Our laboratory fits people who have lost a leg above the knee, and studies how they walk, climb stairs and sit down.
We need a powered leg prosthesis for the right side, with a driven knee and a driven ankle.

1. Quantity: five a year.
2. Wearer: up to 85 kg. Proof load: 2,065 N along the leg.
3. To match the sound leg, the ankle's centre lies 62 mm and the knee's centre 462 mm above the ground. Foot size is 27.
4. The thigh ends 86 mm above the knee's centre and measures 550 mm round at the top. The leg must stay on the bare thigh against a 100 N pull in swing, without straps or a belt.
5. Peak driven torque: 85 Nm at the knee, 110 Nm at the ankle.
6. Unloaded speed: at least 300 degrees a second at the knee and 380 at the ankle.
7. Movement: the knee bends at least 100 degrees from straight. The ankle moves at least 40 degrees toe down and 20 degrees toe up.
8. Level walking must not have to pause for the drives to cool.
9. It reads muscle signals at ten sites on the thigh, and the load along the shank up to 850 N.
10. Between knee and ankle, nothing stands more than 45 mm inward of the foot's middle, so that the legs pass each other.
11. Mass: 5.25 kg at most, of which 4.75 kg is for the leg with its battery and 0.5 kg for what holds the thigh.
12. The prosthetist aligns it at a standard four-sided pyramid with set screws, at least 6 degrees each way.
13. It runs on a 22.2 V pack, which suits our chargers. The wearer carries it on the leg and can disconnect it by hand.
14. If power or control fails, the joints must neither lock nor collapse, but yield slowly.
15. Use is indoors and dry. It goes 80,000 steps between services, and wearing parts are changed here without breaking glued joints.

The designer's answer:

**1. Fitting two drives into 400 mm of shank**

The brief leaves 462 − 62 = 400 mm between the joint axes. Each joint gets a 200 W brushless motor, 30 mm across and 64 mm long, which gives 0.0205 Nm per ampere.

- Ankle: 42 A × 0.0205 × 143 × 0.9 efficiency = 111 Nm.
- Knee: 85 Nm / (0.0205 × 176 × 0.9) = 26 A.

I reach these ratios in three stages: a belt (16 to 122 teeth), a chain (8 to 40), and an output chain (8 to 30 at the ankle, 8 to 37 at the knee). Two stages would need about 12:1 each. On an 8-tooth pinion of 6.35 mm pitch that means 96 teeth and a wheel 194 mm across, twice the width of my largest case lobe.

The shaft spacings add up to 196 mm at the ankle and 201 mm at the knee. In one straight line the two motors would sit about 3 mm apart, centre to centre. So the trains zigzag, and the motors lie side by side with 71 mm between their axes.

The gear cases form the inner side of the shank. Motors, battery and boards lie on the outer side, where they can't touch the sound leg.

**2. Output chains at the limit of the lobes**

At 110 Nm the ankle's output chain pulls 110 / 0.0304 m = 3.6 kN. The knee's pulls 85 / 0.0374 = 2.3 kN. I use heavy duplex chain of 6.35 mm pitch, which breaks at 9.6 kN. The next pitch, 9.525 mm, would make the 30-tooth wheel 91 mm across, and the ankle lobe is 72 mm inside. The chain is therefore a wearing part.

The middle chain pulls at most 0.86 Nm × 7.625 / 8.3 mm = 0.8 kN; I use a single row, which breaks at 3.5 kN. The belt pulls 0.86 Nm / 5.1 mm = 170 N and is 15 mm wide. Whether both endure these peaks isn't shown yet: they must be compared with the makers' endurance ratings.

Each intermediate shaft sits 1.5 mm off centre in two carriers. Turning them gives 1.5 × (1 + cos 20°) = 2.9 mm of take-up. A hexagon rod through the hollow shaft turns both carriers together, so I tension from the cover's side only. The belt is tensioned by turning the motor's cup, which carries an idler.

**3. Keeping the ankle motor cool**

I estimate that level walking asks 47 Nm rms of the ankle. For the motor alone that is 47 / (143 × 0.9 × 0.0205) = 18 A, against 5 A that it stands without end in free air.

A die spring in parallel takes part of this. At 320 N/mm on a 28.5 mm lever it gives 320 × 28.5² / 1000 = 260 Nm per radian, or 4.5 Nm a degree. It takes up at 3 degrees toe down and lifts off beyond that, so it doesn't hinder pointing the toe. The motor keeps an estimated 26 Nm rms, about 10 A, and less than a third of the heat. The motor is bedded in its aluminium cup with heat-conducting paste, and a thermistor lets the controller limit the current.

**4. Measuring the load between the cases**

A one-piece shank about 90 by 32 mm with 2 mm walls has some 470 mm² of section. At 850 N it would strain only 25 microstrain. Instead I join the cases by two short parallel links, which carry bending, and a strut with a thin web, which carries the axial load. The web is 3.5 × 18.8 mm, so 850 N gives 13 MPa, or 180 microstrain. Gauges on both faces cancel bending.

**5. Carrying the foot between bearings**

The foot's middle lies 6.5 mm outside the middle of the main ankle bearing. A screwed and dowelled cheek with a plain bush holds the shaft's outer end, so the wearer's weight comes down between two supports. At the knee, a fork does the same with a ball bearing.

The ankle bracket is warmed and pressed 0.06 mm tight on a 19 mm hexagon. At 0.04 mm its flats would begin to part at an estimated 90 Nm, short of the 110 Nm peak. Even if only the hub gave, its bore would see 71,000 × 0.06 / 19 = 224 MPa, and an estimated 450 MPa in the rounded corners, against a yield of about 500 MPa. The ankle's torque comes on top.

At the ends of travel, urethane pads 2 mm proud are squeezed first, and metal shoulders follow 5 degrees beyond the controller's limits. The pads are pressed in dry, 0.08 mm oversize, because glued ones could not be changed without breaking a bond.

**6. From knee to thigh, and from ankle to floor**

The pyramid is hardened 420 stainless steel. Its 13 mm square neck sees 85 Nm / (13³ / 6) = 232 MPa. The receiver's top at 62 mm, a 16 mm socket floor and an 8 mm end pad add up to the 86 mm given.

The socket holds by suction: 100 N over roughly 0.01 m² needs 0.1 bar. It is printed in PA12, which forms the wall, brim, valve boss and amplifier platform in one piece, and is lacquered airtight. Its wall is 4 mm round the electrodes. Twenty-one steel domes make ten pairs and one reference.

The foot is a bought carbon plate of size 27 for 85 kg, with foam and a 3 mm rubber sole below.

**7. Power, leads and failure**

The 4.6 Ah pack lies in a cradle beside the knee case, and its plug is within the wearer's reach. Two boards sit in a frame beside the ankle case. Motor leads run down the outer side, and one lead with an in-line plug passes the knee in a free loop. A magnet on each output shaft gives the joint's angle. If control or supply is lost, switches with their own stored charge short the motor phases, so the motors damp the joints.

**Making**

- Housings, covers, links, knee block and bracket: milled from 7075-T6. Five a year justify no casting tools.
- Pinion shafts: 16MnCr5, turned, milled, case-hardened and ground.
- Large sprockets and output shafts: 42CrMo4, turned from quenched and tempered bar, then milled. The sprockets' hexagons are broached.
- Socket, board frame, cradle and hoods: sintered PA12.
- Bought: motors, belts, chains, bearings, bushes, pins, spring, foot plate, receiver, valve and battery.

**Assembly and service**

1. Press pins, dowels, pads and bearings. Fit the housing's carriers and the output shaft, which at the knee passes through the block held in its fork.
2. At the ankle, add spring rod, bracket, shackle, spring and cheek.
3. Fit cup and motor, then lower both pinion shafts and the output sprocket together with their chains. Add pulley and belt.
4. Drop links and load strut on the ankle unit's pins, and add the knee unit from the outer side.
5. Close the covers and tension from the output back to the motor.
6. Fit foot, pyramid, boards and battery, then the socket. With the knee straight, a ball-ended key reaches the inner set screw through the knee case.

For service, the cover comes off and the chains lift out with their wheels. The bearings concerned slide in their seats or off their shafts, so no bond is broken. What wears and is bonded is swapped as a unit. Each leg comes with these spares: a foot with its sole, both pinion shafts with their wheels and bearings, a motor with its pulley and end bearing, and a motor cup with its idlers. All but the foot fit either joint. The spare motor's leads are left long and cut to the joint's own length before their plugs go on, because this length shows which socket is whose.

**Check against the brief**

1. Five a year: met; no piece needs a casting or moulding tool.
2. Proof load 2,065 N: to be tested.
3. Axis heights 62 and 462 mm, foot 271 mm: met.
4. Thigh fit: met, 86 mm and about 550 mm round; the hold at 100 N is to be tested.
5. Peak torque: to be tested. By calculation the motors give 85 and 111 Nm, and the ankle bracket's pressed flats stay shut up to 90 × 0.06 / 0.04 = 135 Nm. But the last pinion shaft's 9 mm neck carries about 220 MPa of torsion with bending on top, and the corners of the bracket's hub stand near their yield before any torque is added. Bending and notch at the neck, and the torque in these corners, must be worked out before release; where the sum exceeds what the metal endures, the neck or the hub must be made stronger. The hub stays in the leg when chains are renewed, so on the rig named under 15 it must run on uncracked through several sets of them, and the bracket be renewed well before it has walked as many steps.
6. Speed: met. At 22.2 V the motor turns 10,350 rpm, which gives 352 and 434 degrees a second.
7. Movement: met; knee 115, ankle 45 down and 25 up. Beyond about 21 degrees up the spring is stronger than the motor, so the last degrees need the wearer's weight.
8. Walking without pauses: to be tested. 26 Nm rms is twice the 13 Nm that the motor holds in free air, so it depends on the case's cooling. That is four times the heat, and its path to the air has to be calculated first; if it falls short, the ankle needs a larger motor or a case with fins. The knee's walking torque has still to be estimated against the 16 Nm that its motor holds.
9. Signals: ten pairs are provided; load sensing is to be tested. The links slope 27 degrees, so part of the fore-and-aft shear reaches the strut and must be subtracted.
10. Inward reach: met, 40 mm at the larger tensioner caps.
11. Mass: missed. I estimate 6.0 kg, still to be weighed. About 0.7 kg of this is the socket with its fittings, for which the brief allows 0.5 kg, so both shares are exceeded. Even dropping the 0.6 kg pack would not save the 0.75 kg: can your studies accept a leg of 6.0 kg?
12. Alignment: met, 7 degrees each way.
13. Pack and disconnect: met. Both drives at peak together draw 68 A, which exceeds the 40 A fuse's rating, so the controller allows that for 0.2 s at most. This is less than a third of the heat that melts the fuse.
14. Slow yielding: to be tested. How long the stored charge keeps the phases shorted needs a calculation too, since the joints could collapse once it is spent.
15. Dry use: met; the electronics are open and would not stand rain. Service life: to be tested. I plan new chains every 100,000 steps, but the ankle's walking load lies above the chain's endurance load. A chain that snaps in push-off can make the wearer fall, so ankle drives must first run at this load on a rig until they break, and chains and pinion shafts be renewed together well before the shortest life found, which must itself lie well beyond the 80,000 steps between services. If it doesn't, the ankle needs a stronger chain and a case with room for it. Changing parts without breaking bonds: met; chains, belts and pads come out singly, the sole and the bonded bearings as whole units.

Nobody may walk on the leg before the rig has shown that life for the chains and the longer one for the bracket's hub, and the proof load, the socket's hold and the slow yielding have passed their tests.

design.py (build123d, millimetres) builds the pieces and their assembly, and ends with product, the parts list, where each made piece names the folder of its shop programs. Its other words: bodies: what moves as one, the first standing still; joins: how the copies of a body hold; joints: a tree, each at 0 in the pose drawn; flexible: thin and springy; stops: copies that meet at the end of a range; loops: pins that close a linkage; couples: gears, screws, belts and cables; followers: pushed along until they touch; springs: their two ends; order: each copy with the way it comes from, and how far; show: about six seconds of the product at work; carries: the load of its use; yearly: how many are made in a year; spec: the ratings, loads, sizes and flows of such a product; drives: what moves each axis; balances: it walks, flies, swims or balances; harnesses: wires and cables with their ends, holds and runs, cut to length. Part 1 of 4:

FILE: design.py
"""Powered knee and ankle prosthesis, right leg: two gear cases, each with a brushless motor, a belt and two chains."""
import math
from functools import cache
from types import SimpleNamespace

from build123d import *


# Shank pieces share one frame: origin on the ankle axis, X to the rear, Y up to the knee,
# Z from the outer face of the housings toward the sound leg.
ADD, CUT, KEEP = Mode.ADD, Mode.SUBTRACT, Mode.INTERSECT
UP = (Align.CENTER, Align.CENTER, Align.MIN)
AXIS = [(0, 0)]


def polar(radius, angle, about=(0, 0)):
    return about[0] + radius * math.cos(math.radians(angle)), about[1] + radius * math.sin(math.radians(angle))


def ring(diameter, count, start=0):
    return [polar(diameter / 2, start + 360 * k / count) for k in range(count)]


def corners(x, y):
    return [(x, y), (-x, y), (-x, -y), (x, -y)]


def waist(a, b, radius):
    """The hollow arc that blends lobe a into lobe b; a lobe is (x, y, radius)."""
    ra, rb, span = a[2] + radius, b[2] + radius, math.dist(a[:2], b[:2])
    turn = math.atan2(b[1] - a[1], b[0] - a[0]) - math.acos((ra ** 2 + span ** 2 - rb ** 2) / (2 * ra * span))
    return *polar(ra, math.degrees(turn), a), -radius


def tangents(lobes):
    """The ways at which a band, laid anticlockwise round the lobes, leaves each of them; a negative radius is a hollow."""
    return [math.degrees(math.atan2(b[1] - a[1], b[0] - a[0]) - math.acos(round((a[2] - b[2]) / math.dist(a[:2], b[:2]), 12))) for a, b in zip(lobes, lobes[1:] + lobes[:1])]


def chain_stage(small, large, pitches):
    """Two sprockets, with the distance between their shafts at which a new chain is taut."""
    r1, r2 = [CHAIN_PITCH / 2 / math.sin(math.pi / n) for n in (small, large)]
    span = 2 * r2
    for _ in range(30):
        lean = math.asin((r2 - r1) / span)
        run = (pitches - (small + large) / 2 - (large - small) * lean / math.pi) / 2
        span = math.hypot(run * CHAIN_PITCH, r2 - r1)
    return SimpleNamespace(small=small, large=large, pitches=pitches, r1=r1, r2=r2, span=span, run=run, top=90 + math.degrees(lean), ratio=large / small)


def belt_stage(small, large, pitches, span):
    """Two pulleys and an idler, which swings about the small one until the belt is taut. A leg is the belt's arc on one wheel and its free run to the next."""
    r1, r2 = [BELT_PITCH * n / 2 / math.pi for n in (small, large)]
    swing = -60
    for _ in range(150):
        wheels = [(span, 0, r2), (0, 0, r1), (*polar(IDLER_ARM, swing), -IDLER_BEARING[1] / 2 - BELT_BACK)]
        ways = tangents(wheels)
        legs = [SimpleNamespace(wheel=a, meets=ways[k - 1], arc=a[2] * math.radians((ways[k] - ways[k - 1]) % 360 - 360 * (a[2] < 0)),
                                run=math.dist(polar(a[2], ways[k], a), polar(b[2], ways[k], b))) for k, (a, b) in enumerate(zip(wheels, wheels[1:] + wheels[:1]))]
        swing += 2 * (pitches * BELT_PITCH - sum(leg.arc + leg.run for leg in legs))
    return SimpleNamespace(small=small, large=large, pitches=pitches, r1=r1, r2=r2, span=span, swing=swing, legs=legs, ratio=large / small)


# ---- Axes and pose
SHANK_LENGTH = 400
ANKLE_HEIGHT = 62
LEAN = 3
TOE_OUT = 10
KNEE_BEND, KNEE_OVER = 115, 5
TOE_DOWN, TOE_UP = 45, 25
OVERRUN = 5  # the metal stops lie this far beyond the controller's limits

# ---- Gearing: 176 : 1 at the knee, 143 : 1 at the ankle
# They are wearing parts, renewed every 100,000 steps: under the cover, both pinion shafts and the sprocket lift out with their chains.
CHAIN_PITCH, CHAIN_BUSH, CHAIN_PIN, CHAIN_HEIGHT, CHAIN_INSIDE, CHAIN_WAIST = 6.35, 3.3, 2.31, 6.02, 3.1, 3  # ISO 606 04C and 04CH
LIGHT_LINKS, HEAVY_LINKS = (4.8, 6.4, 7.9), (5.2, 7.3, 8.8)  # width over an inner link, an outer link and the pins
BELT_PITCH, BELT_WIDTH, BELT_BACK, BELT_LAND, BELT_TOOTH = 2, 15, 0.5, 0.25, (1.05, 0.72)  # 2MGT, which asks for 16 teeth at the motor's top speed
# Three 688 keep six teeth of the motor pulley in mesh. They lie on the side that is slack in push-off and in straightening the knee; the belt passes between them and the pulley's flange.
IDLER_ARM, IDLER_BEARING, IDLER_FOOT = 16.5, (8, 16, 5), 9.5
BELT = belt_stage(16, 122, 144, 65)
MIDDLE = chain_stage(8, 40, 46)
MIDDLE_Z, OUTPUT_Z, BELT_Z = 7, 20.5, 20.5  # the planes in which the loops run; where the chains cross, their pins are 1.5 mm apart
BELT_EDGES = (BELT_Z - BELT_WIDTH / 2, BELT_Z + BELT_WIDTH / 2)
IDLER_ZS = [BELT_EDGES[0] + z for z in range(0, BELT_WIDTH, IDLER_BEARING[2])]
TOOTH_WIDTH, TOOTH_TIP, TOOTH_TAPER, TOOTH_SEAT = 2.8, 1.5, 0.4, 1.7
OUTPUT_ROWS = [OUTPUT_Z - HEAVY_LINKS[1] / 2, OUTPUT_Z + HEAVY_LINKS[1] / 2]
ECCENTRIC, ECCENTRIC_START = 1.5, 20  # new chains are taut this many degrees from the tensioners' slack end, which leaves 2.9 mm of take-up


def train(name, output, last, ways):
    """One joint's shafts. ways: the directions from the output to the second shaft, on to the first, and on to the motor."""
    second = polar(last.span, ways[0], output)
    first = polar(MIDDLE.span, ways[1], second)
    motor = polar(BELT.span, ways[2], first)
    first_turn = ways[1] + 180 + MIDDLE.top
    second_turn = first_turn + MIDDLE.run * 360 / MIDDLE.large
    chain_phase = (ways[0] + 180 + last.top - second_turn) * last.small / 360 % 1
    large, small, _ = BELT.legs
    belt_phase = (first_turn - ways[2] - 180 - large.meets) * BELT.large / 360 % 1
    cup_turn = ways[2] + 180 + BELT.swing
    return SimpleNamespace(
        name=name, last=last, ways=ways, output=output, second=second, first=first, motor=motor, idler=polar(IDLER_ARM, cup_turn, motor),
        first_turn=first_turn, second_turn=second_turn, cup_turn=cup_turn, chain_phase=chain_phase, belt_phase=belt_phase,
        output_turn=ways[0] + 180 + last.top + (last.run - chain_phase) * 360 / last.large,
        motor_turn=ways[2] + 180 + small.meets + (belt_phase - (large.arc + large.run) / BELT_PITCH) * 360 / BELT.small,
        second_seat=polar(ECCENTRIC, ways[0] + ECCENTRIC_START, second), first_seat=polar(ECCENTRIC, ways[1] + ECCENTRIC_START, first))


KNEE = train("knee", (0, SHANK_LENGTH), chain_stage(8, 37, 48), (258.5, 298, 305.2))
ANKLE = train("ankle", (0, 0), chain_stage(8, 30, 42), (86.5, 76.5, 118))
TRAINS = [KNEE, ANKLE]

# ---- Bearings: bore, outside, width
MOTOR_BEARING, FIRST_BEARING, SECOND_BEARING = (5, 10, 4), (6, 13, 5), (8, 22, 7)  # MR105, 686, 608
NEEDLE_BEARING, NEEDLE_D, NEEDLE_COUNT = (9.52, 14.29, 7.92), 1.6, 21  # B-65, full complement: 7 kN at rest, against 2 kN at the ankle's peak
NEEDLE_WALL = (NEEDLE_BEARING[1] - NEEDLE_BEARING[0]) / 2 - NEEDLE_D
KNEE.main, ANKLE.main, COVER_BEARING, CHEEK_BEARING = (25, 37, 7), (25, 42, 9), (20, 32, 7), (15, 28, 7)  # 6805, 6905, 6804, 6902
MAIN_Z, COVER_Z, CHEEK_Z = 1, 23, -57
KNEE.lip, ANKLE.lip, COVER_LIP, CHEEK_LIP = 34, 39, 29, 25  # each shoulder touches the outer ring only
LINK_BUSH, LEVER_BUSH, ROD_BUSH, ANKLE_BUSH = (5, 7, 5), (6, 8, 10), (10, 12, 12), (15, 17, 8)  # wrapped steel, lined with PTFE
THRUST_WASHER, THRUST_FLOAT = (4.3, 9, 0.8), 0.1  # between the second shaft and its cap
PLAY, TIGHT = 0.03, 0.01  # off the shaft in a slip fit; on it under an output bearing (k5)
SEAT_TIGHT, PIN_TIGHT, DRIVE_FIT, HEX_TIGHT, PAD_TIGHT = 0.01, 0.02, 0.04, 0.06, 0.08  # interference round an outer ring (N7); a pin or a bush; a drawn cup; the ankle's hexagon; a stop pad
BOND = 0.02  # room for retaining compound
END_FLOAT = 0.2  # behind each outer ring that slides into a cover
LEAD_IN = 0.3

# ---- Mid-shank coupling: two parallel links carry bending, the flexure between them the axial load
# Each hardened pin is pressed into a stepped hole of its housing, and shut in by a stepped hole of the cover. Each eye turns on two bushes.
LINK_PIN, LINK_LENGTH, LINK_ANGLE, LINK_WIDTH, LINK_TOP, EAR = 5, 16, 27, 11, 27, 6.5
LINK_FEET = [(-37.5, 220), (51, 171.5)]
LINK_HEADS = [polar(LINK_LENGTH, LINK_ANGLE, p) for p in LINK_FEET]
LINK_GAP, LINK_EYE = 0.1, 5.08  # the cover props the pins under load, and only its dowels locate it
PIN_FOOT, PIN_END, LINK_PIN_LENGTH, DRIFT_HOLE = 1, 0.4, 30, 3.8  # a pin's chamfered end reaches past the reamed depth
FLEXURE_FOOT, FLEXURE_LENGTH, FLEXURE_WEB, FLEXURE_BLEND = (32, 177), 24, 3.5, 3.5  # 180 microstrain at 850 N
FLEXURE_HEAD = polar(FLEXURE_LENGTH, 90, FLEXURE_FOOT)
STRIP = [(11, 169), (56, 166), (55, 193), (22, 196), (27, 181), (10, 181)]
STRIP_THICK = 1

# ---- Gear cases
FLOOR, SPLIT, ROOF, CASE = 2.5, 8, 30, 32
LINK_FACES = (SPLIT + LINK_GAP, LINK_TOP - LINK_GAP)
COVER_EDGE, ROOM_EDGE, HOUSING_EDGE, BOSS_EDGE = 8, 5, 3, 1.5
WALL = 2
KNEE_LOBE, ANKLE_LOBE, SECOND_LOBE, FIRST_LOBE = 44, 38, 48, 46
RIM_SEAT, RIM_SPOT, RIM_BOSS = 28.5, 6, 3
MOTOR_BOSS, MOTOR_BOSS_TOP, MOTOR_BOSS_FOOT = 36, 35.5, 1.5
MOTOR_SEAT_TOP = ROOF + MOTOR_BEARING[2] + 2 * END_FLOAT
COLLAR, COLLAR_HEIGHT = 40, 7
SIGHT_HOLE, SIGHT_Z, SIGHT_DEPTH, CENTRE_HOLE = 8, 19.5, 14, 4
DOWEL, DOWEL_EYE, DOWEL_LENGTH, DOWEL_FOOT, DOWEL_TOP = 3, 3.02, 10, 3, 13.5  # the covers slide off their pins
DOWEL_SLOT = 1  # a cover's second dowel hole is so much longer, toward the first
MOUNT_BOSS, MOUNT_HEIGHT = 7, 3
KEY_HOLES = SimpleNamespace(cover=6, sprocket=7.5, housing=10)  # with the knee straight, a ball-ended key swivels in the cover's hole and follows the receiver's inner set screw
SPOT_AT, SPOT_D, SPOT_DEPTH = (40.5, 289), 5, 0.3  # a spot face on the knee cover


def inner(lobe):
    return *lobe[:2], lobe[2] - WALL


def idler_bay(t):
    """Room for the idler when it is swung off the belt."""
    return *polar(IDLER_ARM, t.cup_turn - 25, t.motor), IDLER_BEARING[1] / 2 + 1


KNEE.screws = [(-46.5, 379), (-41, 279), (-9, 222), (69.5, 195), (34, 315.5), (24.5, 355.5)]  # the last stands clear of the middle chain
KNEE.dowels = [(-47.5, 371.5), (21, 213)]
KNEE.pins, KNEE.flexure_pin, KNEE.boss, KNEE.boss_top, KNEE.boss_foot = LINK_HEADS, FLEXURE_HEAD, 35, 37, 3
KNEE.sight, KNEE.lock_ways = ((69.5, 252), 20), (350, 290)
_joint, _second, _first, _motor = (*KNEE.output, KNEE_LOBE), (*KNEE.second_seat, SECOND_LOBE), (*KNEE.first_seat, FIRST_LOBE), (*KNEE.motor, 28)
_ear = (*LINK_HEADS[1], 8)
_lobes = [_motor, _first, waist(_first, (13, 312, 24.5), 20), (13, 312, 24.5), _second, waist(_second, _joint, 26), _joint, _second, (-92, 236.5, -60)]
KNEE.outline = [*_lobes, (*LINK_HEADS[0], EAR), (-6, 219, 5), (7, 210, -8), (26, 200, 6), (52, 187, -4.5), _ear]
KNEE.skin = [*_lobes, (-28, 200, 10), (76, 160, 12)]  # the rounded edge runs out toward the ears
KNEE.room = [(54, 216, 19), idler_bay(KNEE), inner(_first), (*KNEE.screws[4], -RIM_BOSS), inner(_second), (*KNEE.screws[5], -2.7), inner(_joint), (-51, 376, -9.5),
             inner(_second), (*KNEE.screws[1], -RIM_BOSS), (-20, 247, 9), (-6, 236, 9), (21, 211, -8), (*FLEXURE_HEAD, -EAR - 1)]
KNEE.pocket = [*KNEE.room[:5], *KNEE.room[9:]]
KNEE.cells = [[(-31, 379, 6.5), (-29, 392, 6.5)], [(14, 371, 6.5), (24, 379, 6.5)]]  # lightening pockets

ANKLE.screws = [(-28.5, 32), (34.5, 31), (52, 93), (56.5, 159), (-36.5, 206), (-25.5, 158.5), (-31, 108)]
ANKLE.dowels = [(54, 99), (18.5, 183)]
ANKLE.pins, ANKLE.flexure_pin, ANKLE.boss, ANKLE.boss_top, ANKLE.boss_foot = LINK_FEET, FLEXURE_FOOT, 17, 37, 3
ANKLE.sight, ANKLE.lock_ways = ((-32, 150), 190), (175, 120)
_joint, _second, _first, _motor = (*ANKLE.output, ANKLE_LOBE), (*ANKLE.second_seat, SECOND_LOBE), (*ANKLE.first_seat, FIRST_LOBE), (*ANKLE.motor, 24)
_ear, _shin = (*LINK_FEET[0], EAR), (-12, 190, 30)
_lobes = [_shin, waist(_shin, _second, 160), _second, waist(_second, _joint, 34), _joint, waist(_joint, _second, 50), _second, _first]
ANKLE.outline = [*_lobes, (52, 162, 9), (*LINK_FEET[1], EAR), (38, 194, -12), _motor, (-22, 219, -8), _ear]
ANKLE.skin = [*_lobes, (60, 215, 10), (-40, 240, 12)]
ANKLE.room = [inner(_second), (*ANKLE.screws[0], -RIM_BOSS), inner(_joint), (*ANKLE.screws[1], -RIM_BOSS), inner(_second), (59, 94.5, -10),
              inner(_first), (20, 186, -7), inner(_motor), (-28, 184, 10.5), (-28, 172, 7.5), (*ANKLE.screws[5], -RIM_BOSS), (-25, 147, 6.5), (-25, 120, 6.5), (*ANKLE.screws[6], -RIM_BOSS)]
ANKLE.pocket = ANKLE.room[4:]
ANKLE_CELL = (25, 35, 170, 370)  # a lightening pocket under the bearing: radii and angles

# ---- Chain tensioners: a shaft's two bearings sit off centre in two carriers, which a hexagon rod through the hollow shaft keeps in line.
# A pin spanner on the cover's cap turns both, and the cap's two screws clamp them. The housing's carrier hangs on a circlip and needs no access.
SMALL = SimpleNamespace(bore=20, flange=23, cap=22.5, boss=23, foot=1.5, screw=2, circle=16.5, eye=3, spanner=1.5)
LARGE = SimpleNamespace(bore=28, flange=31, cap=31, boss=32, foot=4, screw=2.5, circle=23.5, eye=7, spanner=2)
CAP_THICK, EYE_DEPTH, CLAMP_GAP, CARRIER_INSIDE, CARRIER_RELIEF = 2, 0.5, 0.2, 24.5, 0.5
FIRST_CARRIER = SimpleNamespace(size=SMALL, flange=ROOF - CARRIER_INSIDE, length=9, seat=FIRST_BEARING[1], depth=FIRST_BEARING[2] + END_FLOAT)
SECOND_CARRIER = SimpleNamespace(size=LARGE, flange=1, length=9.8, seat=SECOND_BEARING[1], depth=SECOND_BEARING[2])  # in the housing, at both shafts; H7, so the bearing lifts out
NEEDLE_CARRIER = SimpleNamespace(size=LARGE, flange=1, length=8, seat=NEEDLE_BEARING[1] - DRIVE_FIT, depth=8)
OUTER_BOSS, OUTER_BOSS_D = -3.5, 32.5  # top and diameter of a carrier's boss on the housing
CLIP_GROOVE, CLIP_SLOT, CLIP_THICK, CLIP_BACK, CLIP_LUG, CLIP_EAR, CLIP_GAP, CLIP_HOLE = 26.6, 1.6, 1.5, 3.2, 4.7, 4, 4.2, 2  # DIN 471, 28 x 1.5
CLIP_WAY = 160  # a clip turns with its carrier: set so, its lugs pass clear of the ankle spring and the board frame
ROD_HEX, ROD_SOCKET, ROD_BORE = 3, 3.08, 3.8  # the broached sockets take the drawn bar at its thickest

# ---- Motor: four-pole brushless, 200 W, 20.5 mNm/A, 466 rpm/V. It is bedded in its cup with heat-conducting paste, so that the gear case cools it.
# The cup goes in from the gear room, carries the belt's idler, and is turned to tension it. The motor comes out of it with its pulley on. The end of its shaft runs in the cover.
MOTOR_D, MOTOR_LENGTH, MOTOR_FACE, MOTOR_SHAFT, MOTOR_SHAFT_LENGTH, MOTOR_FLAT = 30, 64, 9, 5, 25, 2
MOTOR_PILOT, MOTOR_SCREWS, MOTOR_TAIL = (16, 1.5), ring(22, 3, 60), (20, 12)
CUP_D, CUP_BORE, CUP_FLOOR, CUP_RIM, CUP_EAR = 34, MOTOR_D + 0.06, 2.5, 36, 5
PULLEY_FLANGE = (13, 0.6)

# ---- Shafts and wheels
NECK, NECK_FILLET, FLAT_FILLET = 9, 0.5, 0.5  # necks and fillets stay inside the 10.6 mm that the waisted plates leave free on an 8-tooth pinion
SHOULDER, NECK_LENGTH = NECK + 2 * NECK_FILLET, 2.6
PULLEY_HEX, PULLEY_BOSS, PULLEY_RIM, PULLEY_WEB, PULLEY_HOLES = 7, 14, 36.5, 2, (6, 46, 19)
PULLEY_GROOVE, PULLEY_GROOVE_DEPTH, PULLEY_TIP = 0.6, 0.76, 0.2  # 2MGT: round grooves and rounded tips
MIDDLE_HEX, MIDDLE_SEAT, MIDDLE_COLLAR, MIDDLE_HOLES = 10, 10.5, 2, (6, 47, 20)
SPROCKET_HEX, SPROCKET_SEAT = 21, OUTPUT_ROWS[0] - TOOTH_WIDTH / 2
KNEE.web, ANKLE.web = 4.5, 7  # the ankle's thicker web backs its thin hub
LINK_HEX, SHAFT_BORE, SHAFT_PLUG = 19, 14.5, 17
HEX_CORNER = 0.8  # radius in the corners of every hub on an output shaft; the shaft's turned corners clear it
SHIM = (16, 22, 1.5)  # DIN 988 support washer, bonded into the end of the knee block
KNEE.hub, ANKLE.hub = (-49, -7), (-19, -1)  # where the knee block and the ankle bracket sit on their shafts
KNEE.shaft_end, ANKLE.shaft_end = CHEEK_Z, -28
KNEE.flats, ANKLE.flats = LINK_HEX - PLAY, LINK_HEX + HEX_TIGHT  # the ankle bracket is warmed and pressed on; its flats stay shut up to 135 N m
KNEE.pose, ANKLE.pose = 0, LEAN
CAP_THREAD, CAP_HEAD, CAP_STEM, MAGNET = (10, 1), (23, 2.5), 8, (6, 2.5)
CAP_SPANNER, CAP_RELIEF, MAGNET_SUNK = ring(17, 2), 2, 2

# ---- Ankle spring, in parallel with the motor and under the board frame. A lever on the bracket draws a rod down through a lug of the housing, and so squeezes a die spring.
# It takes up at 3 degrees toe down and gives 4.5 N m a degree; further toe down, rod and spring lift off the lug together.
# In level walking it leaves the motor 26 N m rms of 47, and 21 W of copper loss of 67. Its frame: X to the rear, Y along the rod
SPRING, SPRING_SET = (12.5, 25, 75), 0.4  # bore, outside and free length; 320 N/mm, so 130 N of preload
SPRING_X, SPRING_Z, SPRING_TILT = 28, -14, -7
BRACKET_HUB, LEVER, LEVER_WAY, LEVER_EYE = 16, 28.5, 5, 7
LEVER_FACES = (SPRING_Z - LEVER_BUSH[2] / 2, SPRING_Z + LEVER_BUSH[2] / 2)
SHACKLE, SHACKLE_WIDTH, SHACKLE_THICK, SHACKLE_GAP, SHACKLE_PIN = 24, 12, 2.5, 0.2, 16  # two plates, pressed on two pins, join lever and rod
LEVER_PIN = polar(LEVER, LEVER_WAY + LEAN - SPRING_TILT)
SHACKLE_WAY = math.degrees(math.acos((SPRING_X - LEVER_PIN[0]) / SHACKLE))
ROD_PIN = polar(SHACKLE, SHACKLE_WAY, LEVER_PIN)
LUG_TOP, LUG_WIDTH, LUG_CORNER = 64, 17, 3
SEAT_FLANGE, SEAT_LENGTH, SEAT_LIP, NUT_FLANGE, NUT_LENGTH, SPIGOT = 3, 20, 3, 4, 12, 12.2
ROD_TRAVEL, ROD_THREAD, ROD_THREAD_LENGTH, ROD_BEVEL, NUT_SPANNER, NUT_HOLE = 14, 8, 16, 2, ring(18, 2), (2.5, 2)
SPRING_FOOT = LUG_TOP + SEAT_FLANGE
SPRING_TOP = SPRING_FOOT + SPRING[2] - SPRING_SET

# ---- Stops: a lug on the knee sprocket, and the lever and front flank of the ankle bracket, squeeze a pad, then land on a shoulder of the housing
PAD_D, PAD_THICK, PAD_PROUD, KNEE.pad_reach, ANKLE.pad_reach = 8, 5, 2, 25.5, 23
STOP_WAY, STOP_SPREAD, STOP_LUG, STOP_TRACK, STOP_FOOT = 120, 13, (22.5, 33.3), (21, 35), FLOOR + 0.3
KNEE_STOP_WAYS = (STOP_WAY - STOP_SPREAD - KNEE_BEND - OVERRUN, STOP_WAY + STOP_SPREAD + KNEE_OVER + OVERRUN)
ANKLE_STOP_WAYS = (LEVER_WAY + math.degrees(math.acos((BRACKET_HUB - LEVER_EYE) / LEVER)) + TOE_DOWN + OVERRUN, 180 - TOE_UP - OVERRUN)
KNEE.lightening = ([polar(22.5, 170 + 48 * k) for k in range(6)], 13)
ANKLE.lightening = (ring(38, 6, 30), 7)  # one opposite each flat of the hexagon

# ---- Knee fork, block and socket adapter
FORK_OUTSIDE, FORK_RADIUS, FORK_FOOT, FORK_EDGE, FORK_BORE = -59, 18, 5, 2, 30
FORK = [(*KNEE.output, FORK_RADIUS), (-35, 386, 4), (-6, 366.5, 6), (7, 365, 4)]
FORK_TILT, FORK_FLOOR, FORK_FRONT, FORK_CORNER, FORK_GAP = -28, 22, 28, 8.5, 1  # the floor of the gap runs out through the front of the bridge
BLOCK_RADIUS, BLOCK_TOP, BLOCK_LENGTH = 20, 13, KNEE.hub[1] - KNEE.hub[0]
PYRAMID_SCREWS, PYRAMID_PLATE, PYRAMID_EDGE = corners(13.3, 16.3), 5, 1.5
DOME_RADIUS, DOME_BASE, DOME_FLAT, DOME_FOOT = 22, 31, 22, 30  # prosthetic pyramid adapter: dome, and four faces that lean 14 degrees
PEDESTAL_D, PEDESTAL_BORE, PEDESTAL_ROOF = 27, 21, 25  # hollow underneath
PYRAMID_NECK, PYRAMID_HEAD, PYRAMID_HEIGHT, PYRAMID_ROOT = 13, 17.5, 9, 2.1  # 230 MPa in the neck at 85 N m, against a yield of 1100
PYRAMID_LEAN = math.degrees(math.atan((PYRAMID_HEAD - PYRAMID_NECK) / 2 / PYRAMID_HEIGHT))


def dome(diameter):
    """Height of the pyramid's dome above the knee axis at this diameter."""
    return DOME_FOOT + math.sqrt(DOME_RADIUS ** 2 - diameter ** 2 / 4) - math.sqrt(DOME_RADIUS ** 2 - DOME_BASE ** 2 / 4)


RECEIVER_D, RECEIVER_MOUTH, RECEIVER_WAIST, RECEIVER_BOSS, RECEIVER_TOP = 36, 29, (31, 52), 13, 62
RECEIVER_POCKET, RECEIVER_ROOF, RECEIVER_EYE = 24.5, 45, 24  # leaves the pyramid 7 degrees of alignment each way
RECEIVER_SCREWS, RECEIVER_CORNER, RECEIVER_FLANGE = corners(18, 18), 7.5, 4.5  # four-hole socket adapter: M6 on a 36 mm square
GRIP_AT, GRIP_SCREW = ((PYRAMID_NECK + 0.6 * (PYRAMID_HEAD - PYRAMID_NECK)) / 2, dome(DOME_FLAT) + 0.6 * PYRAMID_HEIGHT), 12  # where the four M8 set screws bear, and their length
# The socket holds by suction on the bare thigh: its wall is sealed, and a one-way valve lets the air out. 100 N of swing take 0.1 bar.
# It is round where the electrodes lie. Above them it is oval, 550 mm round at the brim, so that it can't turn on the thigh, and the wearer sits on a seat under the ischium.
SOCKET_END = [(34.5, RECEIVER_TOP), (47, 80), (56, 105), (62, 135)]  # radius, and height above the knee axis
SOCKET_CONE, SOCKET_WALL, SOCKET_FLOOR, END_PAD = (78, 228), 4, RECEIVER_TOP + 16, (79, 8)
SOCKET_INSIDE = [(END_PAD[0] / 2 + 0.3, SOCKET_FLOOR + END_PAD[1]), (47, 94), (52, 106), (58, 135)]
OVAL, OVAL_AT, OVAL_WALL = (86, 104), (0, 18, 350), 3  # half axes and centre of the oval in which the wall would end
BRIM_HEIGHT, BRIM_TILT, BRIM_WAY, BRIM_ROLL = 318, 12, 40, 3.5  # a rolled edge, low at the groin and high over the hip
ISCHIAL_WAY, ISCHIAL_SEAT, ISCHIAL_REACH, ISCHIAL_ROOT, ISCHIAL_EDGE = -22, (16, 36), 78, (77.5, 262), 3
VALVE_WAY, VALVE_HEIGHT, VALVE_D, VALVE_FLANGE, VALVE_PAD = 60, 112, 24, 30, 1.5
ANCHOR_THICK, ANCHOR_LEG, ANCHOR_CORNER = 4, 12, 6.5
ELECTRODE_HEIGHTS, ELECTRODE_D, ELECTRODE_DOME, ELECTRODE_LAND, ELECTRODE_STEM, SPOT_FACE = (180, 202), 10, 3, 0.5, 6.5, 0.4
POD_WAY, POD_HEIGHT, POD_SIZE, POD_BOARD, POD_SCREWS = 144, 192, (52, 66), (46, 60), corners(19, 26)
POD_SEAT, POD_RIM, POD_TOP = 4, 1, 14
ELECTRODE_WAYS = [POD_WAY + side * (60 + 26 * k) for side in (1, -1) for k in range(5)]
GUARD_WIDTH, GUARD_ROOM, GUARD_WALL, GUARD_LAND, GUARD_ARC = 41, 5.5, 2, 6, 138  # two hoods over the electrodes' nuts and leads meet opposite the amplifier
PLUG_AT, PLUG_D, PLUG_JOINT, PLUG_EYE = polar(71, POD_WAY), 10, 54, (98, 108)
PLUG_ENDS = (16, 114)

# ---- Ankle bracket and foot. Foot pieces: X to the heel, Z up from the floor
YOKE_RADIUS, YOKE_INSIDE, YOKE_HEIGHT, YOKE_SHOULDER = 34.5, 21, 12, (19, 27.5)
# Under the board frame the yoke rises to a rib, which carries the spring's lug and an outer cheek: the foot sits between two bearings
RIB_HEIGHT, RIB_NOSE = 23, (*polar((YOKE_RADIUS + YOKE_INSIDE) / 2, 135), (YOKE_RADIUS - YOKE_INSIDE) / 2)
ANKLE_CHEEK, ANKLE_CHEEK_RADIUS, CHEEK_DOWEL, TIP_ROOM = -27.5, 13, (4, 12), 1
CHEEK_SCREWS, CHEEK_DOWELS = [(-9.5, 27), (13, 43.5)], [(-22.5, 17.5), (3, 36.5)]
BRACKET_BASE, BRACKET_MIDDLE, BRACKET_SHOULDER, BRACKET_BLEND, BUTTRESS_BLEND = 58, -1, -33, 8.5, 8
BRACKET_BUTTRESS = [(-15, ANKLE.hub[0]), (-37, BRACKET_MIDDLE - BRACKET_BASE / 2 - 1)]  # Y and Z: it slopes from the hub down to the rim of the base
FOOT_TOP, SOLE_THICK, WEDGE_TOP, FOREFOOT_TOP, TOE_PAD_TOP, TOE_PAD_EDGE, FOOT_EDGE = 17, 3, 11, 14, 22, 4, 2
BRACKET_SOLE = FOOT_TOP - ANKLE_HEIGHT
FOOT_MIDDLE = BRACKET_MIDDLE
FOOT_BOLTS = [(-11, -10), (11, -10)]  # X and Z of the shank's frame
FOOT_HOLES = [(Vector(x, FOOT_MIDDLE - z).rotate(Axis.Z, TOE_OUT).X, Vector(x, FOOT_MIDDLE - z).rotate(Axis.Z, TOE_OUT).Y) for x, z in FOOT_BOLTS]
_heel, _ball = (42, 0, 36), (-128, -1, 38)
FOOT = [_heel, waist(_heel, _ball, 2500), _ball, (-166, 3, 27), (-167, -11, 22), _ball, waist(_ball, _heel, 900)]
ARCH_X, BALL_X, ROCKER_X, ROCKER = -75, -122, -135, 330
NOSE_LINE = [(-170, TOE_PAD_TOP), (-195, FOREFOOT_TOP + 1)]  # the toe pad slopes to its tip
TOE_HOLLOW, TOE_HOLLOW_DEPTH = [(BALL_X, -1, 27), (-152, -1, 18)], 1  # inside the toe pad's raised rim
KEEL_ROOT = -32  # from here the carbon plate tapers to the ball, and so bends evenly: 210 MPa under 850 N
BACKING, BACKING_THICK, BOLT_KEY = 22, 5.5, 7  # a backing plate spreads the bolts' load on the laminate; the foot comes off with its sole on

# ---- Sensors
GAUGE_AT, GAUGE_Z = polar(FLEXURE_LENGTH / 2, 90, FLEXURE_FOOT), sum(LINK_FACES) / 2  # a half bridge on each face of the web, so that bending cancels
BOARD = 1.6
SENSOR_SCREWS = [(-8, 26), (8, 26)]
SENSOR_BOARD = [(0, 0, 12), (*SENSOR_SCREWS[1], 4), (*SENSOR_SCREWS[0], 4)]
KNEE.sensor_way, KNEE.sensor_base, KNEE.spacer = 243, FORK_OUTSIDE, 4
ANKLE.sensor_way, ANKLE.sensor_base, ANKLE.spacer = 108, ANKLE_CHEEK, 6

# ---- Battery and boards. Their frames: X forward, Y up, Z outward from the housings
BATTERY_AT, BATTERY_TILT, BATTERY, BATTERY_Z = (-7, 290), 27, (52, 124, 42), 14
CRADLE_FLOOR, CRADLE_WALL, CRADLE_RIM, BATTERY_PAD = (9, 12), 3, 22, 2
CRADLE_SCREWS = [(20, 4), (-20, 4), (-20, -50), (20, -50)]
TIE_WALL, TIE_WALL_TOP, TIE_YS = 5, 62, (0, -30)
STRAP_Y, STRAP_WIDTH, STRAP_THICK, STRAP_LAP = 20, 20, 1.5, 40
DISCONNECT_AT, DISCONNECT, PLUG_NOSE, PLUG_GRIP = (-39, -51, 34), (8.2, 24, 15.5), (6, 13, 8), 0.05  # XT60
FRAME_AT, FRAME_TILT, FRAME, FRAME_WALL, FRAME_SKIRT = (7, 96), SPRING_TILT, (74, 130, 40), 4, 11
FRAME_WINDOWS, FRAME_RIB = [(32, 48), (-38, 60)], 1  # middle and length of each window; the rib between them
FRAME_WINDOW, FRAME_WINDOW_Z = 20, 20
PLUG_WINDOW, PLUG_WINDOW_X = (28, 20), 4  # the sensor leads enter the frame from above
HOOD, HOOD_HEIGHT, HOOD_WALL, HOOD_WINDOW = [(16, 24), (34.5, 24), (40, 62), (40, 158), (16, 158)], 27.5, 2, 10  # the rear wall steps out round the spring; in its frame
CONTROL_Z, CONTROL_SCREWS = 17, [(22, 56), (-14, 56), (-14, 3), (25, -50)]
CONTROL_BOARD = [(*p, 4) for p in [*CONTROL_SCREWS[:2], (-14, -28), (10, -50), CONTROL_SCREWS[3], (25, 46)]]  # one corner is cut off for the rib
DRIVE_BOARD, DRIVE_SCREWS = (70, 126), corners(31, 59)
SINK_AT, SINK, SINK_BASE, SINK_FINS, SINK_FIN, THERMAL_PAD = (-4, 2), (29, 76, 9), 4, 14, 1.5, 0.5
SINK_SCREWS = [(0, 34), (0, -34)]
LINK_SLOT_AT, LINK_SLOT = (23, -34), (10, 16)  # the link cable passes the drive board here
FUSE_AT, FUSE_PEG = (1, 47), 2.4
DRIVE_SOCKETS = {"ankle hall": (30, 43.5), "link": (30.5, 21), "knee hall": (30, -0.5),
                 "battery": (-18, 54), "knee motor": (-28, -13), "ankle motor": (-28, 17)}
CONTROL_SOCKETS = {"gauge": -5.2, "muscle": 5, "knee": 13.9, "ankle": 15}  # X of each
PHASES, HALL_PINS, ANGLE_PINS = "UVW", ["+5V", "GND", "HALL1", "HALL2", "HALL3", "HEAT"], ["+3V3", "GND", "ANGLE"]
BUS_PINS, GAUGE_PINS = ["+5V", "GND", "CANH", "CANL"], ["+3V3", "GND", "BRIDGE_P", "BRIDGE_N", "GND"]  # four poles and five: these neighbours can't be swapped
LINK_PINS = [*BUS_PINS, "RUN", "FAULT"]
ELECTRODE_PINS = [[f"SKIN{k}{pole}" for k in range(first, first + 5) for pole in "AB"] + more for first, more in [(0, ["REFERENCE"]), (5, [])]]
SENSOR_THREAD, CHEEK_THREAD, PYRAMID_THREAD, ANCHOR_THREAD, FOOT_THREAD = (7.5, 9), (11, 13), (10.3, 11.5), (11.2, 13), (20.5, 23)  # tapped and drilled depths
CLEARANCE = {2: 2.2, 2.5: 2.7, 3: 3.4, 4: 4.5, 6: 6.6, 8: 9}

# ---- Frames
ANKLE_FRAME = Pos(0, 0, ANKLE_HEIGHT) * Plane.YZ.location
SHANK = ANKLE_FRAME * Rot(0, 0, -LEAN)
OVER = Rot(0, 180, 0)
ON_KNEE = Pos(*KNEE.output, sum(KNEE.hub) / 2) * Rot(-90, 0, 0)
THIGH = SHANK * ON_KNEE
FOOT_FRAME = Pos(FOOT_MIDDLE, 0, 0) * Rot(0, 0, 90 - TOE_OUT)
ON_CRADLE = Pos(*BATTERY_AT) * Rot(0, 0, BATTERY_TILT) * OVER
DISCONNECT_MOUTH = ON_CRADLE * Pos(*DISCONNECT_AT) * Rot(90, 0, 0)
ON_FRAME = Pos(*FRAME_AT) * Rot(0, 0, FRAME_TILT) * OVER
ON_SPRING = Rot(0, 0, SPRING_TILT)
ON_ROD = ON_SPRING * Pos(SPRING_X, 0, SPRING_Z) * Rot(-90, 0, 0)


def flat(place, points):
    return [tuple((place * Pos(*p)).position)[:2] for p in points]


def on_sensor(t):
    return Pos(*t.output, t.sensor_base) * Rot(0, 0, t.sensor_way - 90) * OVER


def radial(at, z, way):
    """A frame at a point of the shank whose Z points the given way in the shank's plane."""
    return Pos(*at, z) * Rot(0, 0, way) * Rot(0, 90, 0)


def cup_locks(t):
    return [radial(polar(COLLAR / 2, way, t.motor), -COLLAR_HEIGHT / 2, way) for way in t.lock_ways]


def grips():
    """Tips of the receiver's set screws, with Z pointing outward."""
    return [Rot(0, 0, way) * Pos(GRIP_AT[0], 0, GRIP_AT[1]) * Rot(0, 90 + PYRAMID_LEAN, 0) for way in (0, 90, 180, 270)]


def on_socket(way, height):
    """A frame on the socket's outside: Z outward, Y up the wall."""
    (r0, h0), (r1, h1) = SOCKET_END[-1], SOCKET_CONE
    slope = (r1 - r0) / (h1 - h0)
    return Rot(0, 0, way) * Plane((r0 + slope * (height - h0), 0, height), x_dir=(0, 1, 0), z_dir=(1, 0, -slope)).location


KNEE.pads = [polar(PAD_D / 2 - PAD_PROUD, way + side, polar(KNEE.pad_reach, way, KNEE.output)) for way, side in zip(KNEE_STOP_WAYS, (-90, 90))]
ANKLE.pads = [polar(ANKLE.pad_reach, way + side, polar(BRACKET_HUB + PAD_D / 2 - PAD_PROUD, way)) for way, side in zip(ANKLE_STOP_WAYS, (-90, 90))]
KNEE.pad_zs, ANKLE.pad_zs = (FLOOR, FLOOR), (LEVER_FACES[0], -YOKE_HEIGHT)
GAUGES = [radial(polar(FLEXURE_WEB / 2, way, GAUGE_AT), GAUGE_Z, way) for way in (0, 180)]
KNEE.mounts, ANKLE.mounts = flat(ON_CRADLE, CRADLE_SCREWS), flat(ON_FRAME, CONTROL_SCREWS)
ELECTRODES = [on_socket(way, height) for way in ELECTRODE_WAYS for height in ELECTRODE_HEIGHTS] + [on_socket(POD_WAY + 180, sum(ELECTRODE_HEIGHTS) / 2)]  # ten pairs and the reference
GUARDS = [Rot(0, 0, POD_WAY + 180 - arc) for arc in (GUARD_ARC + 0.3, -0.3)]
ON_VALVE = on_socket(VALVE_WAY, VALVE_HEIGHT) * Pos(0, 0, VALVE_PAD)
KEY_WAY = ON_KNEE * grips()[3]
KEY_REACH = (15, 60)


# ================================================================ Sketches and features
def outline(lobes):
    """The face inside a band laid anticlockwise round the lobes."""
    ways, edges = tangents(lobes), []
    for k, (lobe, following) in enumerate(zip(lobes, lobes[1:] + lobes[:1])):
        turn = (ways[k] - ways[k - 1]) % 360 - 360 * (lobe[2] < 0)
        edges.append(Edge.make_three_point_arc(*[polar(lobe[2], ways[k - 1] + turn * f, lobe) for f in (0, 0.5, 1)]))
        ends = [polar(c[2], ways[k], c) for c in (lobe, following)]
        if math.dist(*ends) > 0.001:
            edges.append(Edge.make_line(*ends))
    with BuildSketch() as sketch:
        make_face(edges)
    return sketch.face()


def polygon(points):
    return Face(Wire.make_polygon([(*p, 0) for p in points]))


def oblong(width, length, radius, at=(0, 0)):
    return outline([(at[0] + x, at[1] + y, radius) for x, y in corners(width / 2 - radius, length / 2 - radius)])


def sector(inside, outside, start, stop):
    with BuildSketch() as sketch:
        with BuildLine():
            for radius in (inside, outside):
                CenterArc((0, 0), radius, start, stop - start)
            for way in (start, stop):
                Line(polar(inside, way), polar(outside, way))
        make_face()
    return sketch.face()


def hexagon(flats, corner=0):
    face = polygon(ring(flats / math.cos(math.pi / 6), 6))
    return face.fillet_2d(corner, face.vertices()) if corner else face


def slab(face, z0, z1, mode=ADD, place=Location()):
    """Extrudes the face from one height to another."""
    extrude(face.moved(place * Pos(0, 0, z0)), amount=z1 - z0, dir=Plane(place).z_dir, mode=mode)


def rounds(points, diameter, z0, z1, mode=ADD, place=Location()):
    with Locations([place * Pos(*p, min(z0, z1)) for p in points]):
        Cylinder(diameter / 2, abs(z1 - z0), align=UP, mode=mode)


def holes(points, diameter, z0, z1, place=Location()):
    rounds(points, diameter, z0, z1, CUT, place)


def spin(section, mode=ADD, place=Location()):
    """Revolves a section of (diameter, height) points about Z."""
    revolve(polygon([(d / 2, z) for d, z in section]).moved(place * Rot(90, 0, 0)), Axis(place), mode=mode)


def countersunk(points, thread, top, bottom):
    """Holes for ISO 10642 heads, which lie flush at top."""
    head, bore = 2.24 * thread, CLEARANCE[thread]
    for p in points:
        spin([(0, top), (head, top), (bore, top + math.copysign((head - bore) / 2, bottom - top)), (bore, bottom), (0, bottom)], CUT, Pos(*p))


def blind_threads(points, thread, core, depth, drilled, place):
    """Tapped holes that run down from the XY plane of place."""
    holes(points, thread, -depth, 0, place)
    holes(points, core, -drilled, 0, place)


def blind_reamed(points, diameter, mouth, bottom):
    holes(points, diameter, mouth, bottom)
    holes(points, diameter - 0.2, mouth, bottom + math.copysign(0.6, bottom - mouth))


def seat(at, diameter, mouth, bottom):
    """A bore with a lead-in at its mouth."""
    spin([(0, mouth), (diameter + 2 * LEAD_IN, mouth), (diameter, mouth + math.copysign(LEAD_IN, bottom - mouth)), (diameter, bottom), (0, bottom)], CUT, Pos(*at))


def hex_mouth(flats):
    return flats / math.cos(math.pi / 6) + 2 * LEAD_IN


def hex_bore(flats, mouth, bottom, place=Location(), corner=0):
    """A broached hexagon, countersunk past its corners at the mouth."""
    slab(hexagon(flats, corner), *sorted([mouth, bottom]), CUT, place)
    spin([(0, mouth), (hex_mouth(flats), mouth), (0, mouth + math.copysign(hex_mouth(flats) / 2, bottom - mouth))], CUT, place)


def level(part, z):
    return [e for e in part.edges() if all(abs((e @ f).Z - z) < 0.001 for f in (0, 0.4, 1))]


def circles(part, z, diameter):
    return [e for e in level(part, z) if e.geom_type == GeomType.CIRCLE and abs(e.radius - diameter / 2) < 0.001]


def turned(section):
    with BuildPart() as piece:
        spin(section)
    return piece.part


def sheet(face, thickness, points=(), diameter=0):
    with BuildPart() as piece:
        slab(face, 0, thickness)
        if points:
            holes(points, diameter, 0, thickness)
    return piece.part


# ================================================================ Gear cases
def inner_boss(carrier):
    """Z of the top of a carrier's boss on the cover."""
    return ROOF - carrier.flange + carrier.length + CLAMP_GAP


def bosses(t):
    """Place, diameter, top and foot radius of each boss on a cover; the first two have rounded edges."""
    return [(t.output, t.boss, t.boss_top, t.boss_foot), (t.motor, MOTOR_BOSS, MOTOR_BOSS_TOP, MOTOR_BOSS_FOOT),
            (t.first_seat, SMALL.boss, inner_boss(FIRST_CARRIER), SMALL.foot), (t.second_seat, LARGE.boss, inner_boss(NEEDLE_CARRIER), LARGE.foot)]


def dowel_slot(t):
    first, second = map(Vector, t.dowels)
    return outline([(*tuple(second + (first - second).normalized() * side * DOWEL_SLOT / 2)[:2], DOWEL_EYE / 2) for side in (1, -1)])


def cover(t):
    with BuildPart() as room:
        slab(outline(t.room), SPLIT - 1, ROOF)
        fillet(level(room, ROOF), ROOM_EDGE)
        holes([t.output], COVER_BEARING[1] + 6, COVER_Z + 1, ROOF)
    with BuildPart() as part:
        slab(outline(t.skin), SPLIT, CASE)
        fillet(level(part, CASE), COVER_EDGE)
        slab(outline(t.outline), SPLIT, CASE, KEEP)
        for at, diameter, top, foot in bosses(t):
            rounds([at], diameter, CASE, top)
            fillet(circles(part, CASE, diameter), foot)
        for _, diameter, top, _ in bosses(t)[:2]:
            fillet(circles(part, top, diameter), BOSS_EDGE)
        add(room.part, mode=CUT)
        seat(t.motor, MOTOR_BEARING[1] + BOND, ROOF, MOTOR_SEAT_TOP)
        seat(t.output, COVER_BEARING[1] - SEAT_TIGHT, COVER_Z + 1, ROOF)  # this bearing stays in the cover, and slides off its journal
        holes([t.output], COVER_LIP, ROOF, t.boss_top - WALL if t is KNEE else ROOF + 0.5)
        holes([t.output], CENTRE_HOLE, ROOF, t.boss_top)
        for at, carrier in [(t.first_seat, FIRST_CARRIER), (t.second_seat, NEEDLE_CARRIER)]:
            seat(at, carrier.size.bore, ROOF, inner_boss(carrier))
        for pin, way in [(LINK_HEADS[0], LINK_ANGLE + 180), (LINK_FEET[1], LINK_ANGLE)]:  # each link slides in from its side
            slab(outline([(*pin, EAR + 1), (*polar(2 * LINK_LENGTH, way, pin), EAR + 3)]), SPLIT, LINK_TOP, CUT)
        slab(outline([(*FLEXURE_FOOT, EAR), (*FLEXURE_HEAD, EAR)]), SPLIT, LINK_TOP, CUT)
        blind_reamed([*t.pins, t.flexure_pin], LINK_EYE, LINK_TOP, PIN_FOOT + LINK_PIN_LENGTH - PIN_END)
        holes(t.pins, DRIFT_HOLE, LINK_TOP, CASE)
        blind_reamed(t.dowels[:1], DOWEL_EYE, SPLIT, DOWEL_TOP)
        slab(dowel_slot(t), SPLIT, DOWEL_TOP, CUT)
        holes(t.screws, CLEARANCE[3], SPLIT, CASE)
        holes(t.screws, RIM_SPOT, RIM_SEAT, CASE)
        holes(AXIS, SIGHT_HOLE, -SIGHT_DEPTH, 5, radial(t.sight[0], SIGHT_Z, t.sight[1]))  # the belt is inspected through it
        if t is KNEE:
            holes(AXIS, KEY_HOLES.cover, *KEY_REACH, KEY_WAY)
            holes([SPOT_AT], SPOT_D, CASE - SPOT_DEPTH, CASE)
    return part.part


def housing(t, outside):
    """The plate that carries one joint's shafts; outside is the fork or the stop yoke that stands on it."""
    with BuildPart() as part:
        slab(outline(t.outline), 0, SPLIT)
        fillet(level(part, 0), HOUSING_EDGE)
        add(outside)
        slab(outline(t.pocket), FLOOR, SPLIT, CUT)  # the middle chain runs here
        rounds([t.motor], COLLAR, -COLLAR_HEIGHT, 0)
        seat(t.motor, CUP_D, FLOOR, -COLLAR_HEIGHT)
        for lock in cup_locks(t):
            holes(AXIS, 3, -5, 1, lock)
        for at in (t.first_seat, t.second_seat):
            rounds([at], OUTER_BOSS_D, OUTER_BOSS, 0)
            holes([at], LARGE.flange + 0.5, FLOOR - SECOND_CARRIER.flange, FLOOR)
            seat(at, LARGE.bore, FLOOR - SECOND_CARRIER.flange, OUTER_BOSS)
        seat(t.output, t.main[1] - SEAT_TIGHT, SPLIT, MAIN_Z)
        rounds(t.mounts, MOUNT_BOSS, -MOUNT_HEIGHT, 0)
        holes(t.mounts, 3, -MOUNT_HEIGHT, SPLIT)
        holes(t.screws, 3, 0, SPLIT)
        blind_reamed(t.dowels, DOWEL - PIN_TIGHT, SPLIT, DOWEL_FOOT)
        blind_reamed([*t.pins, t.flexure_pin], LINK_PIN - PIN_TIGHT, SPLIT, PIN_FOOT + PIN_END)
        holes([*t.pins, t.flexure_pin], DRIFT_HOLE, 0, SPLIT)
        holes([t.output], t.lip, 0, MAIN_Z)
    return part.part


FORK_ROOM = oblong(64, BLOCK_LENGTH + 2 * FORK_GAP, FORK_CORNER, (32 - FORK_FRONT, 0))


def fork_gap():
    """The frame of the room between the fork's cheeks: Z out of its floor, Y along the knee axis."""
    return Pos(*KNEE.output, sum(KNEE.hub) / 2) * Rot(0, 0, FORK_TILT) * Rot(-90, 0, 0)


def make_knee_housing():
    with BuildPart() as fork:
        slab(outline(FORK), FORK_OUTSIDE, 0)
        fillet(level(fork, FORK_OUTSIDE), FORK_EDGE)
        foot = level(fork, 0)
        slab(outline(KNEE.outline), 0, 1)
        fillet([e for e in level(fork, 0) if any((e @ 0.5 - f @ 0.5).length < 0.01 for f in foot)], FORK_FOOT)
        split(bisect_by=Plane.XY, keep=Keep.BOTTOM)
        slab(FORK_ROOM, -FORK_FLOOR, 30, CUT, fork_gap())
        holes([KNEE.output], FORK_BORE, KNEE.hub[1], 0)
        seat(KNEE.output, CHEEK_BEARING[1] - SEAT_TIGHT, CHEEK_Z + CHEEK_BEARING[2], CHEEK_Z)
        holes([KNEE.output], CHEEK_LIP, FORK_OUTSIDE, CHEEK_Z)
    with BuildPart() as part:
        add(housing(KNEE, fork.part))
        blind_threads(SENSOR_SCREWS, 3, 2.5, *SENSOR_THREAD, on_sensor(KNEE))
        track = sector(*STOP_TRACK, *KNEE_STOP_WAYS)  # the stop lug runs here
        slab(track.fillet_2d(1.6, track.vertices()), FLOOR, SPLIT, CUT, Pos(*KNEE.output))
        holes(KNEE.pads, PAD_D - PAD_TIGHT, FLOOR, SPLIT)
        holes(AXIS, KEY_HOLES.housing, *KEY_REACH, KEY_WAY)
        for cell in KNEE.cells:
            slab(outline(cell), FLOOR, SPLIT, CUT)
    return part.part

def make_ankle_housing():
    rear, front = [[(*polar(reach, way + side, polar(BRACKET_HUB + 2, way)), 2) for reach in YOKE_SHOULDER] for way, side in zip(ANKLE_STOP_WAYS, (-90, 90))]
    lug = [(*p, LUG_CORNER) for p in flat(ON_SPRING * Pos(SPRING_X, LUG_TOP - ROD_BUSH[2] / 2), corners(LUG_WIDTH / 2 - LUG_CORNER, ROD_BUSH[2] / 2 - LUG_CORNER))]
    throat = (*flat(ON_SPRING, [(SPRING_X - LEVER_EYE - 1 + LUG_CORNER, LUG_TOP - ROD_BUSH[2] - LUG_CORNER)])[0], -LUG_CORNER)  # the rod's eye rises into it
    with BuildPart() as yoke:
        slab(outline([(0, 0, YOKE_RADIUS), *front[::-1], (0, 0, -YOKE_INSIDE), RIB_NOSE]), -YOKE_HEIGHT, 0)
        slab(outline([(0, 0, YOKE_RADIUS), RIB_NOSE, (0, 0, -YOKE_INSIDE), *rear, throat, lug[3], *lug[:2]]), -RIB_HEIGHT, 0)
        for pad, z in zip(ANKLE.pads, ANKLE.pad_zs):
            holes([pad], PAD_D - PAD_TIGHT, -RIB_HEIGHT, z + PAD_THICK)
        holes(AXIS, ROD_BUSH[1], LUG_TOP - ROD_BUSH[2] - 1, LUG_TOP, ON_ROD)
        blind_threads(flat(OVER, CHEEK_SCREWS), 4, 3.3, *CHEEK_THREAD, Pos(0, 0, -RIB_HEIGHT) * OVER)
        blind_reamed(CHEEK_DOWELS, CHEEK_DOWEL[0] - PIN_TIGHT, -RIB_HEIGHT, ANKLE_CHEEK + CHEEK_DOWEL[1])
        holes(flat(on_sensor(ANKLE), SENSOR_SCREWS), CLEARANCE[3], -RIB_HEIGHT, TIP_ROOM - RIB_HEIGHT)
    with BuildPart() as part:
        add(housing(ANKLE, yoke.part))
        cell = sector(*ANKLE_CELL)
        slab(cell.fillet_2d(3.5, cell.vertices()), FLOOR, SPLIT, CUT)
    return part.part


def make_ankle_cheek():
    inside, tapped = ANKLE_CHEEK + ANKLE_BUSH[2], flat(on_sensor(ANKLE), SENSOR_SCREWS)
    with BuildPart() as cheek:
        slab(outline([(0, 0, ANKLE_CHEEK_RADIUS), (*CHEEK_SCREWS[1], RIB_NOSE[2]), RIB_NOSE]), ANKLE_CHEEK, -RIB_HEIGHT)
        rounds(AXIS, 2 * ANKLE_CHEEK_RADIUS, ANKLE_CHEEK, inside)
        seat((0, 0), ANKLE_BUSH[1], inside, ANKLE_CHEEK)
        holes(CHEEK_DOWELS, CHEEK_DOWEL[0] + BOND, ANKLE_CHEEK, inside)
        holes(tapped, 3, ANKLE_CHEEK, inside)
        countersunk(CHEEK_SCREWS, 4, ANKLE_CHEEK, inside)
    return cheek.part


def make_knee_cover():
    return cover(KNEE)


def make_ankle_cover():
    return cover(ANKLE)


def bushed(lobes, eyes):
    with BuildPart() as link:
        slab(outline(lobes), *LINK_FACES)
        for p in eyes:
            seat(p, LINK_BUSH[1], *LINK_FACES)
            seat(p, LINK_BUSH[1], *LINK_FACES[::-1])
    return link.part


def make_coupling_link():
    eyes = [(0, 0), (LINK_LENGTH, 0)]
    return bushed([(*p, LINK_WIDTH / 2) for p in eyes], eyes)


def make_load_flexure():
    """A strut with one thin web between its eyes, which carries the strain gauges."""
    x = FLEXURE_WEB / 2 + FLEXURE_BLEND
    y = math.sqrt((LINK_WIDTH / 2 + FLEXURE_BLEND) ** 2 - x ** 2)
    half = [(0, 0, LINK_WIDTH / 2), (x, y, -FLEXURE_BLEND), (x, FLEXURE_LENGTH - y, -FLEXURE_BLEND)]
    return bushed([*half, *[(-a, FLEXURE_LENGTH - b, r) for a, b, r in half]], [(0, 0), (0, FLEXURE_LENGTH)])


def make_junction_strip():
    return sheet(polygon(STRIP), STRIP_THICK)


# ================================================================ Tensioners
OFF_CENTRE = (0, -ECCENTRIC)
CLIP_AT = FLOOR - OUTER_BOSS
ROD_FOOT = FLOOR - SECOND_CARRIER.length
FIRST_ROD, SECOND_ROD = inner_boss(FIRST_CARRIER) - 0.5 - ROD_FOOT, inner_boss(NEEDLE_CARRIER) + CAP_THICK - EYE_DEPTH - ROD_FOOT


def carrier_section(carrier):
    body, rim = carrier.size.bore - PLAY, carrier.size.flange
    groove = [(body, CLIP_AT), (CLIP_GROOVE, CLIP_AT), (CLIP_GROOVE, CLIP_AT + CLIP_SLOT), (body, CLIP_AT + CLIP_SLOT)] * (carrier is SECOND_CARRIER)
    return [(0, 0), (rim, 0), (rim, carrier.flange), (body, carrier.flange), *groove, (body, carrier.length - LEAD_IN), (body - 2 * LEAD_IN, carrier.length), (0, carrier.length)]


def eccentric_carrier(carrier):
    with BuildPart() as part:
        spin(carrier_section(carrier))
        seat(OFF_CENTRE, carrier.seat, 0, carrier.depth)
        if carrier is not NEEDLE_CARRIER:
            holes([OFF_CENTRE], carrier.seat - 2, 0, carrier.depth + CARRIER_RELIEF)
            slab(hexagon(ROD_SOCKET), 0, carrier.length, CUT, Pos(*OFF_CENTRE))
        if carrier is not SECOND_CARRIER:
            holes(ring(carrier.size.circle, 2), carrier.size.screw, 0, carrier.length)
    return part.part


def tension_cap(size):
    with BuildPart() as cap:
        rounds(AXIS, size.cap, 0, CAP_THICK)
        chamfer(level(cap, CAP_THICK), LEAD_IN)
        holes(AXIS, size.eye, CAP_THICK - EYE_DEPTH if size is LARGE else 0, CAP_THICK)
        if size is LARGE:
            slab(hexagon(ROD_SOCKET), 0, CAP_THICK, CUT, Pos(*OFF_CENTRE))
        holes(ring(size.circle, 2, 90), size.spanner, 0, CAP_THICK)  # for a pin spanner
        countersunk(ring(size.circle, 2), size.screw, CAP_THICK, 0)
    return cap.part


def make_first_tie_rod():
    return sheet(hexagon(ROD_HEX), FIRST_ROD)


def make_second_tie_rod():
    return sheet(hexagon(ROD_HEX), SECOND_ROD)


def make_first_carrier():
    return eccentric_carrier(FIRST_CARRIER)


def make_second_carrier():
    return eccentric_carrier(SECOND_CARRIER)
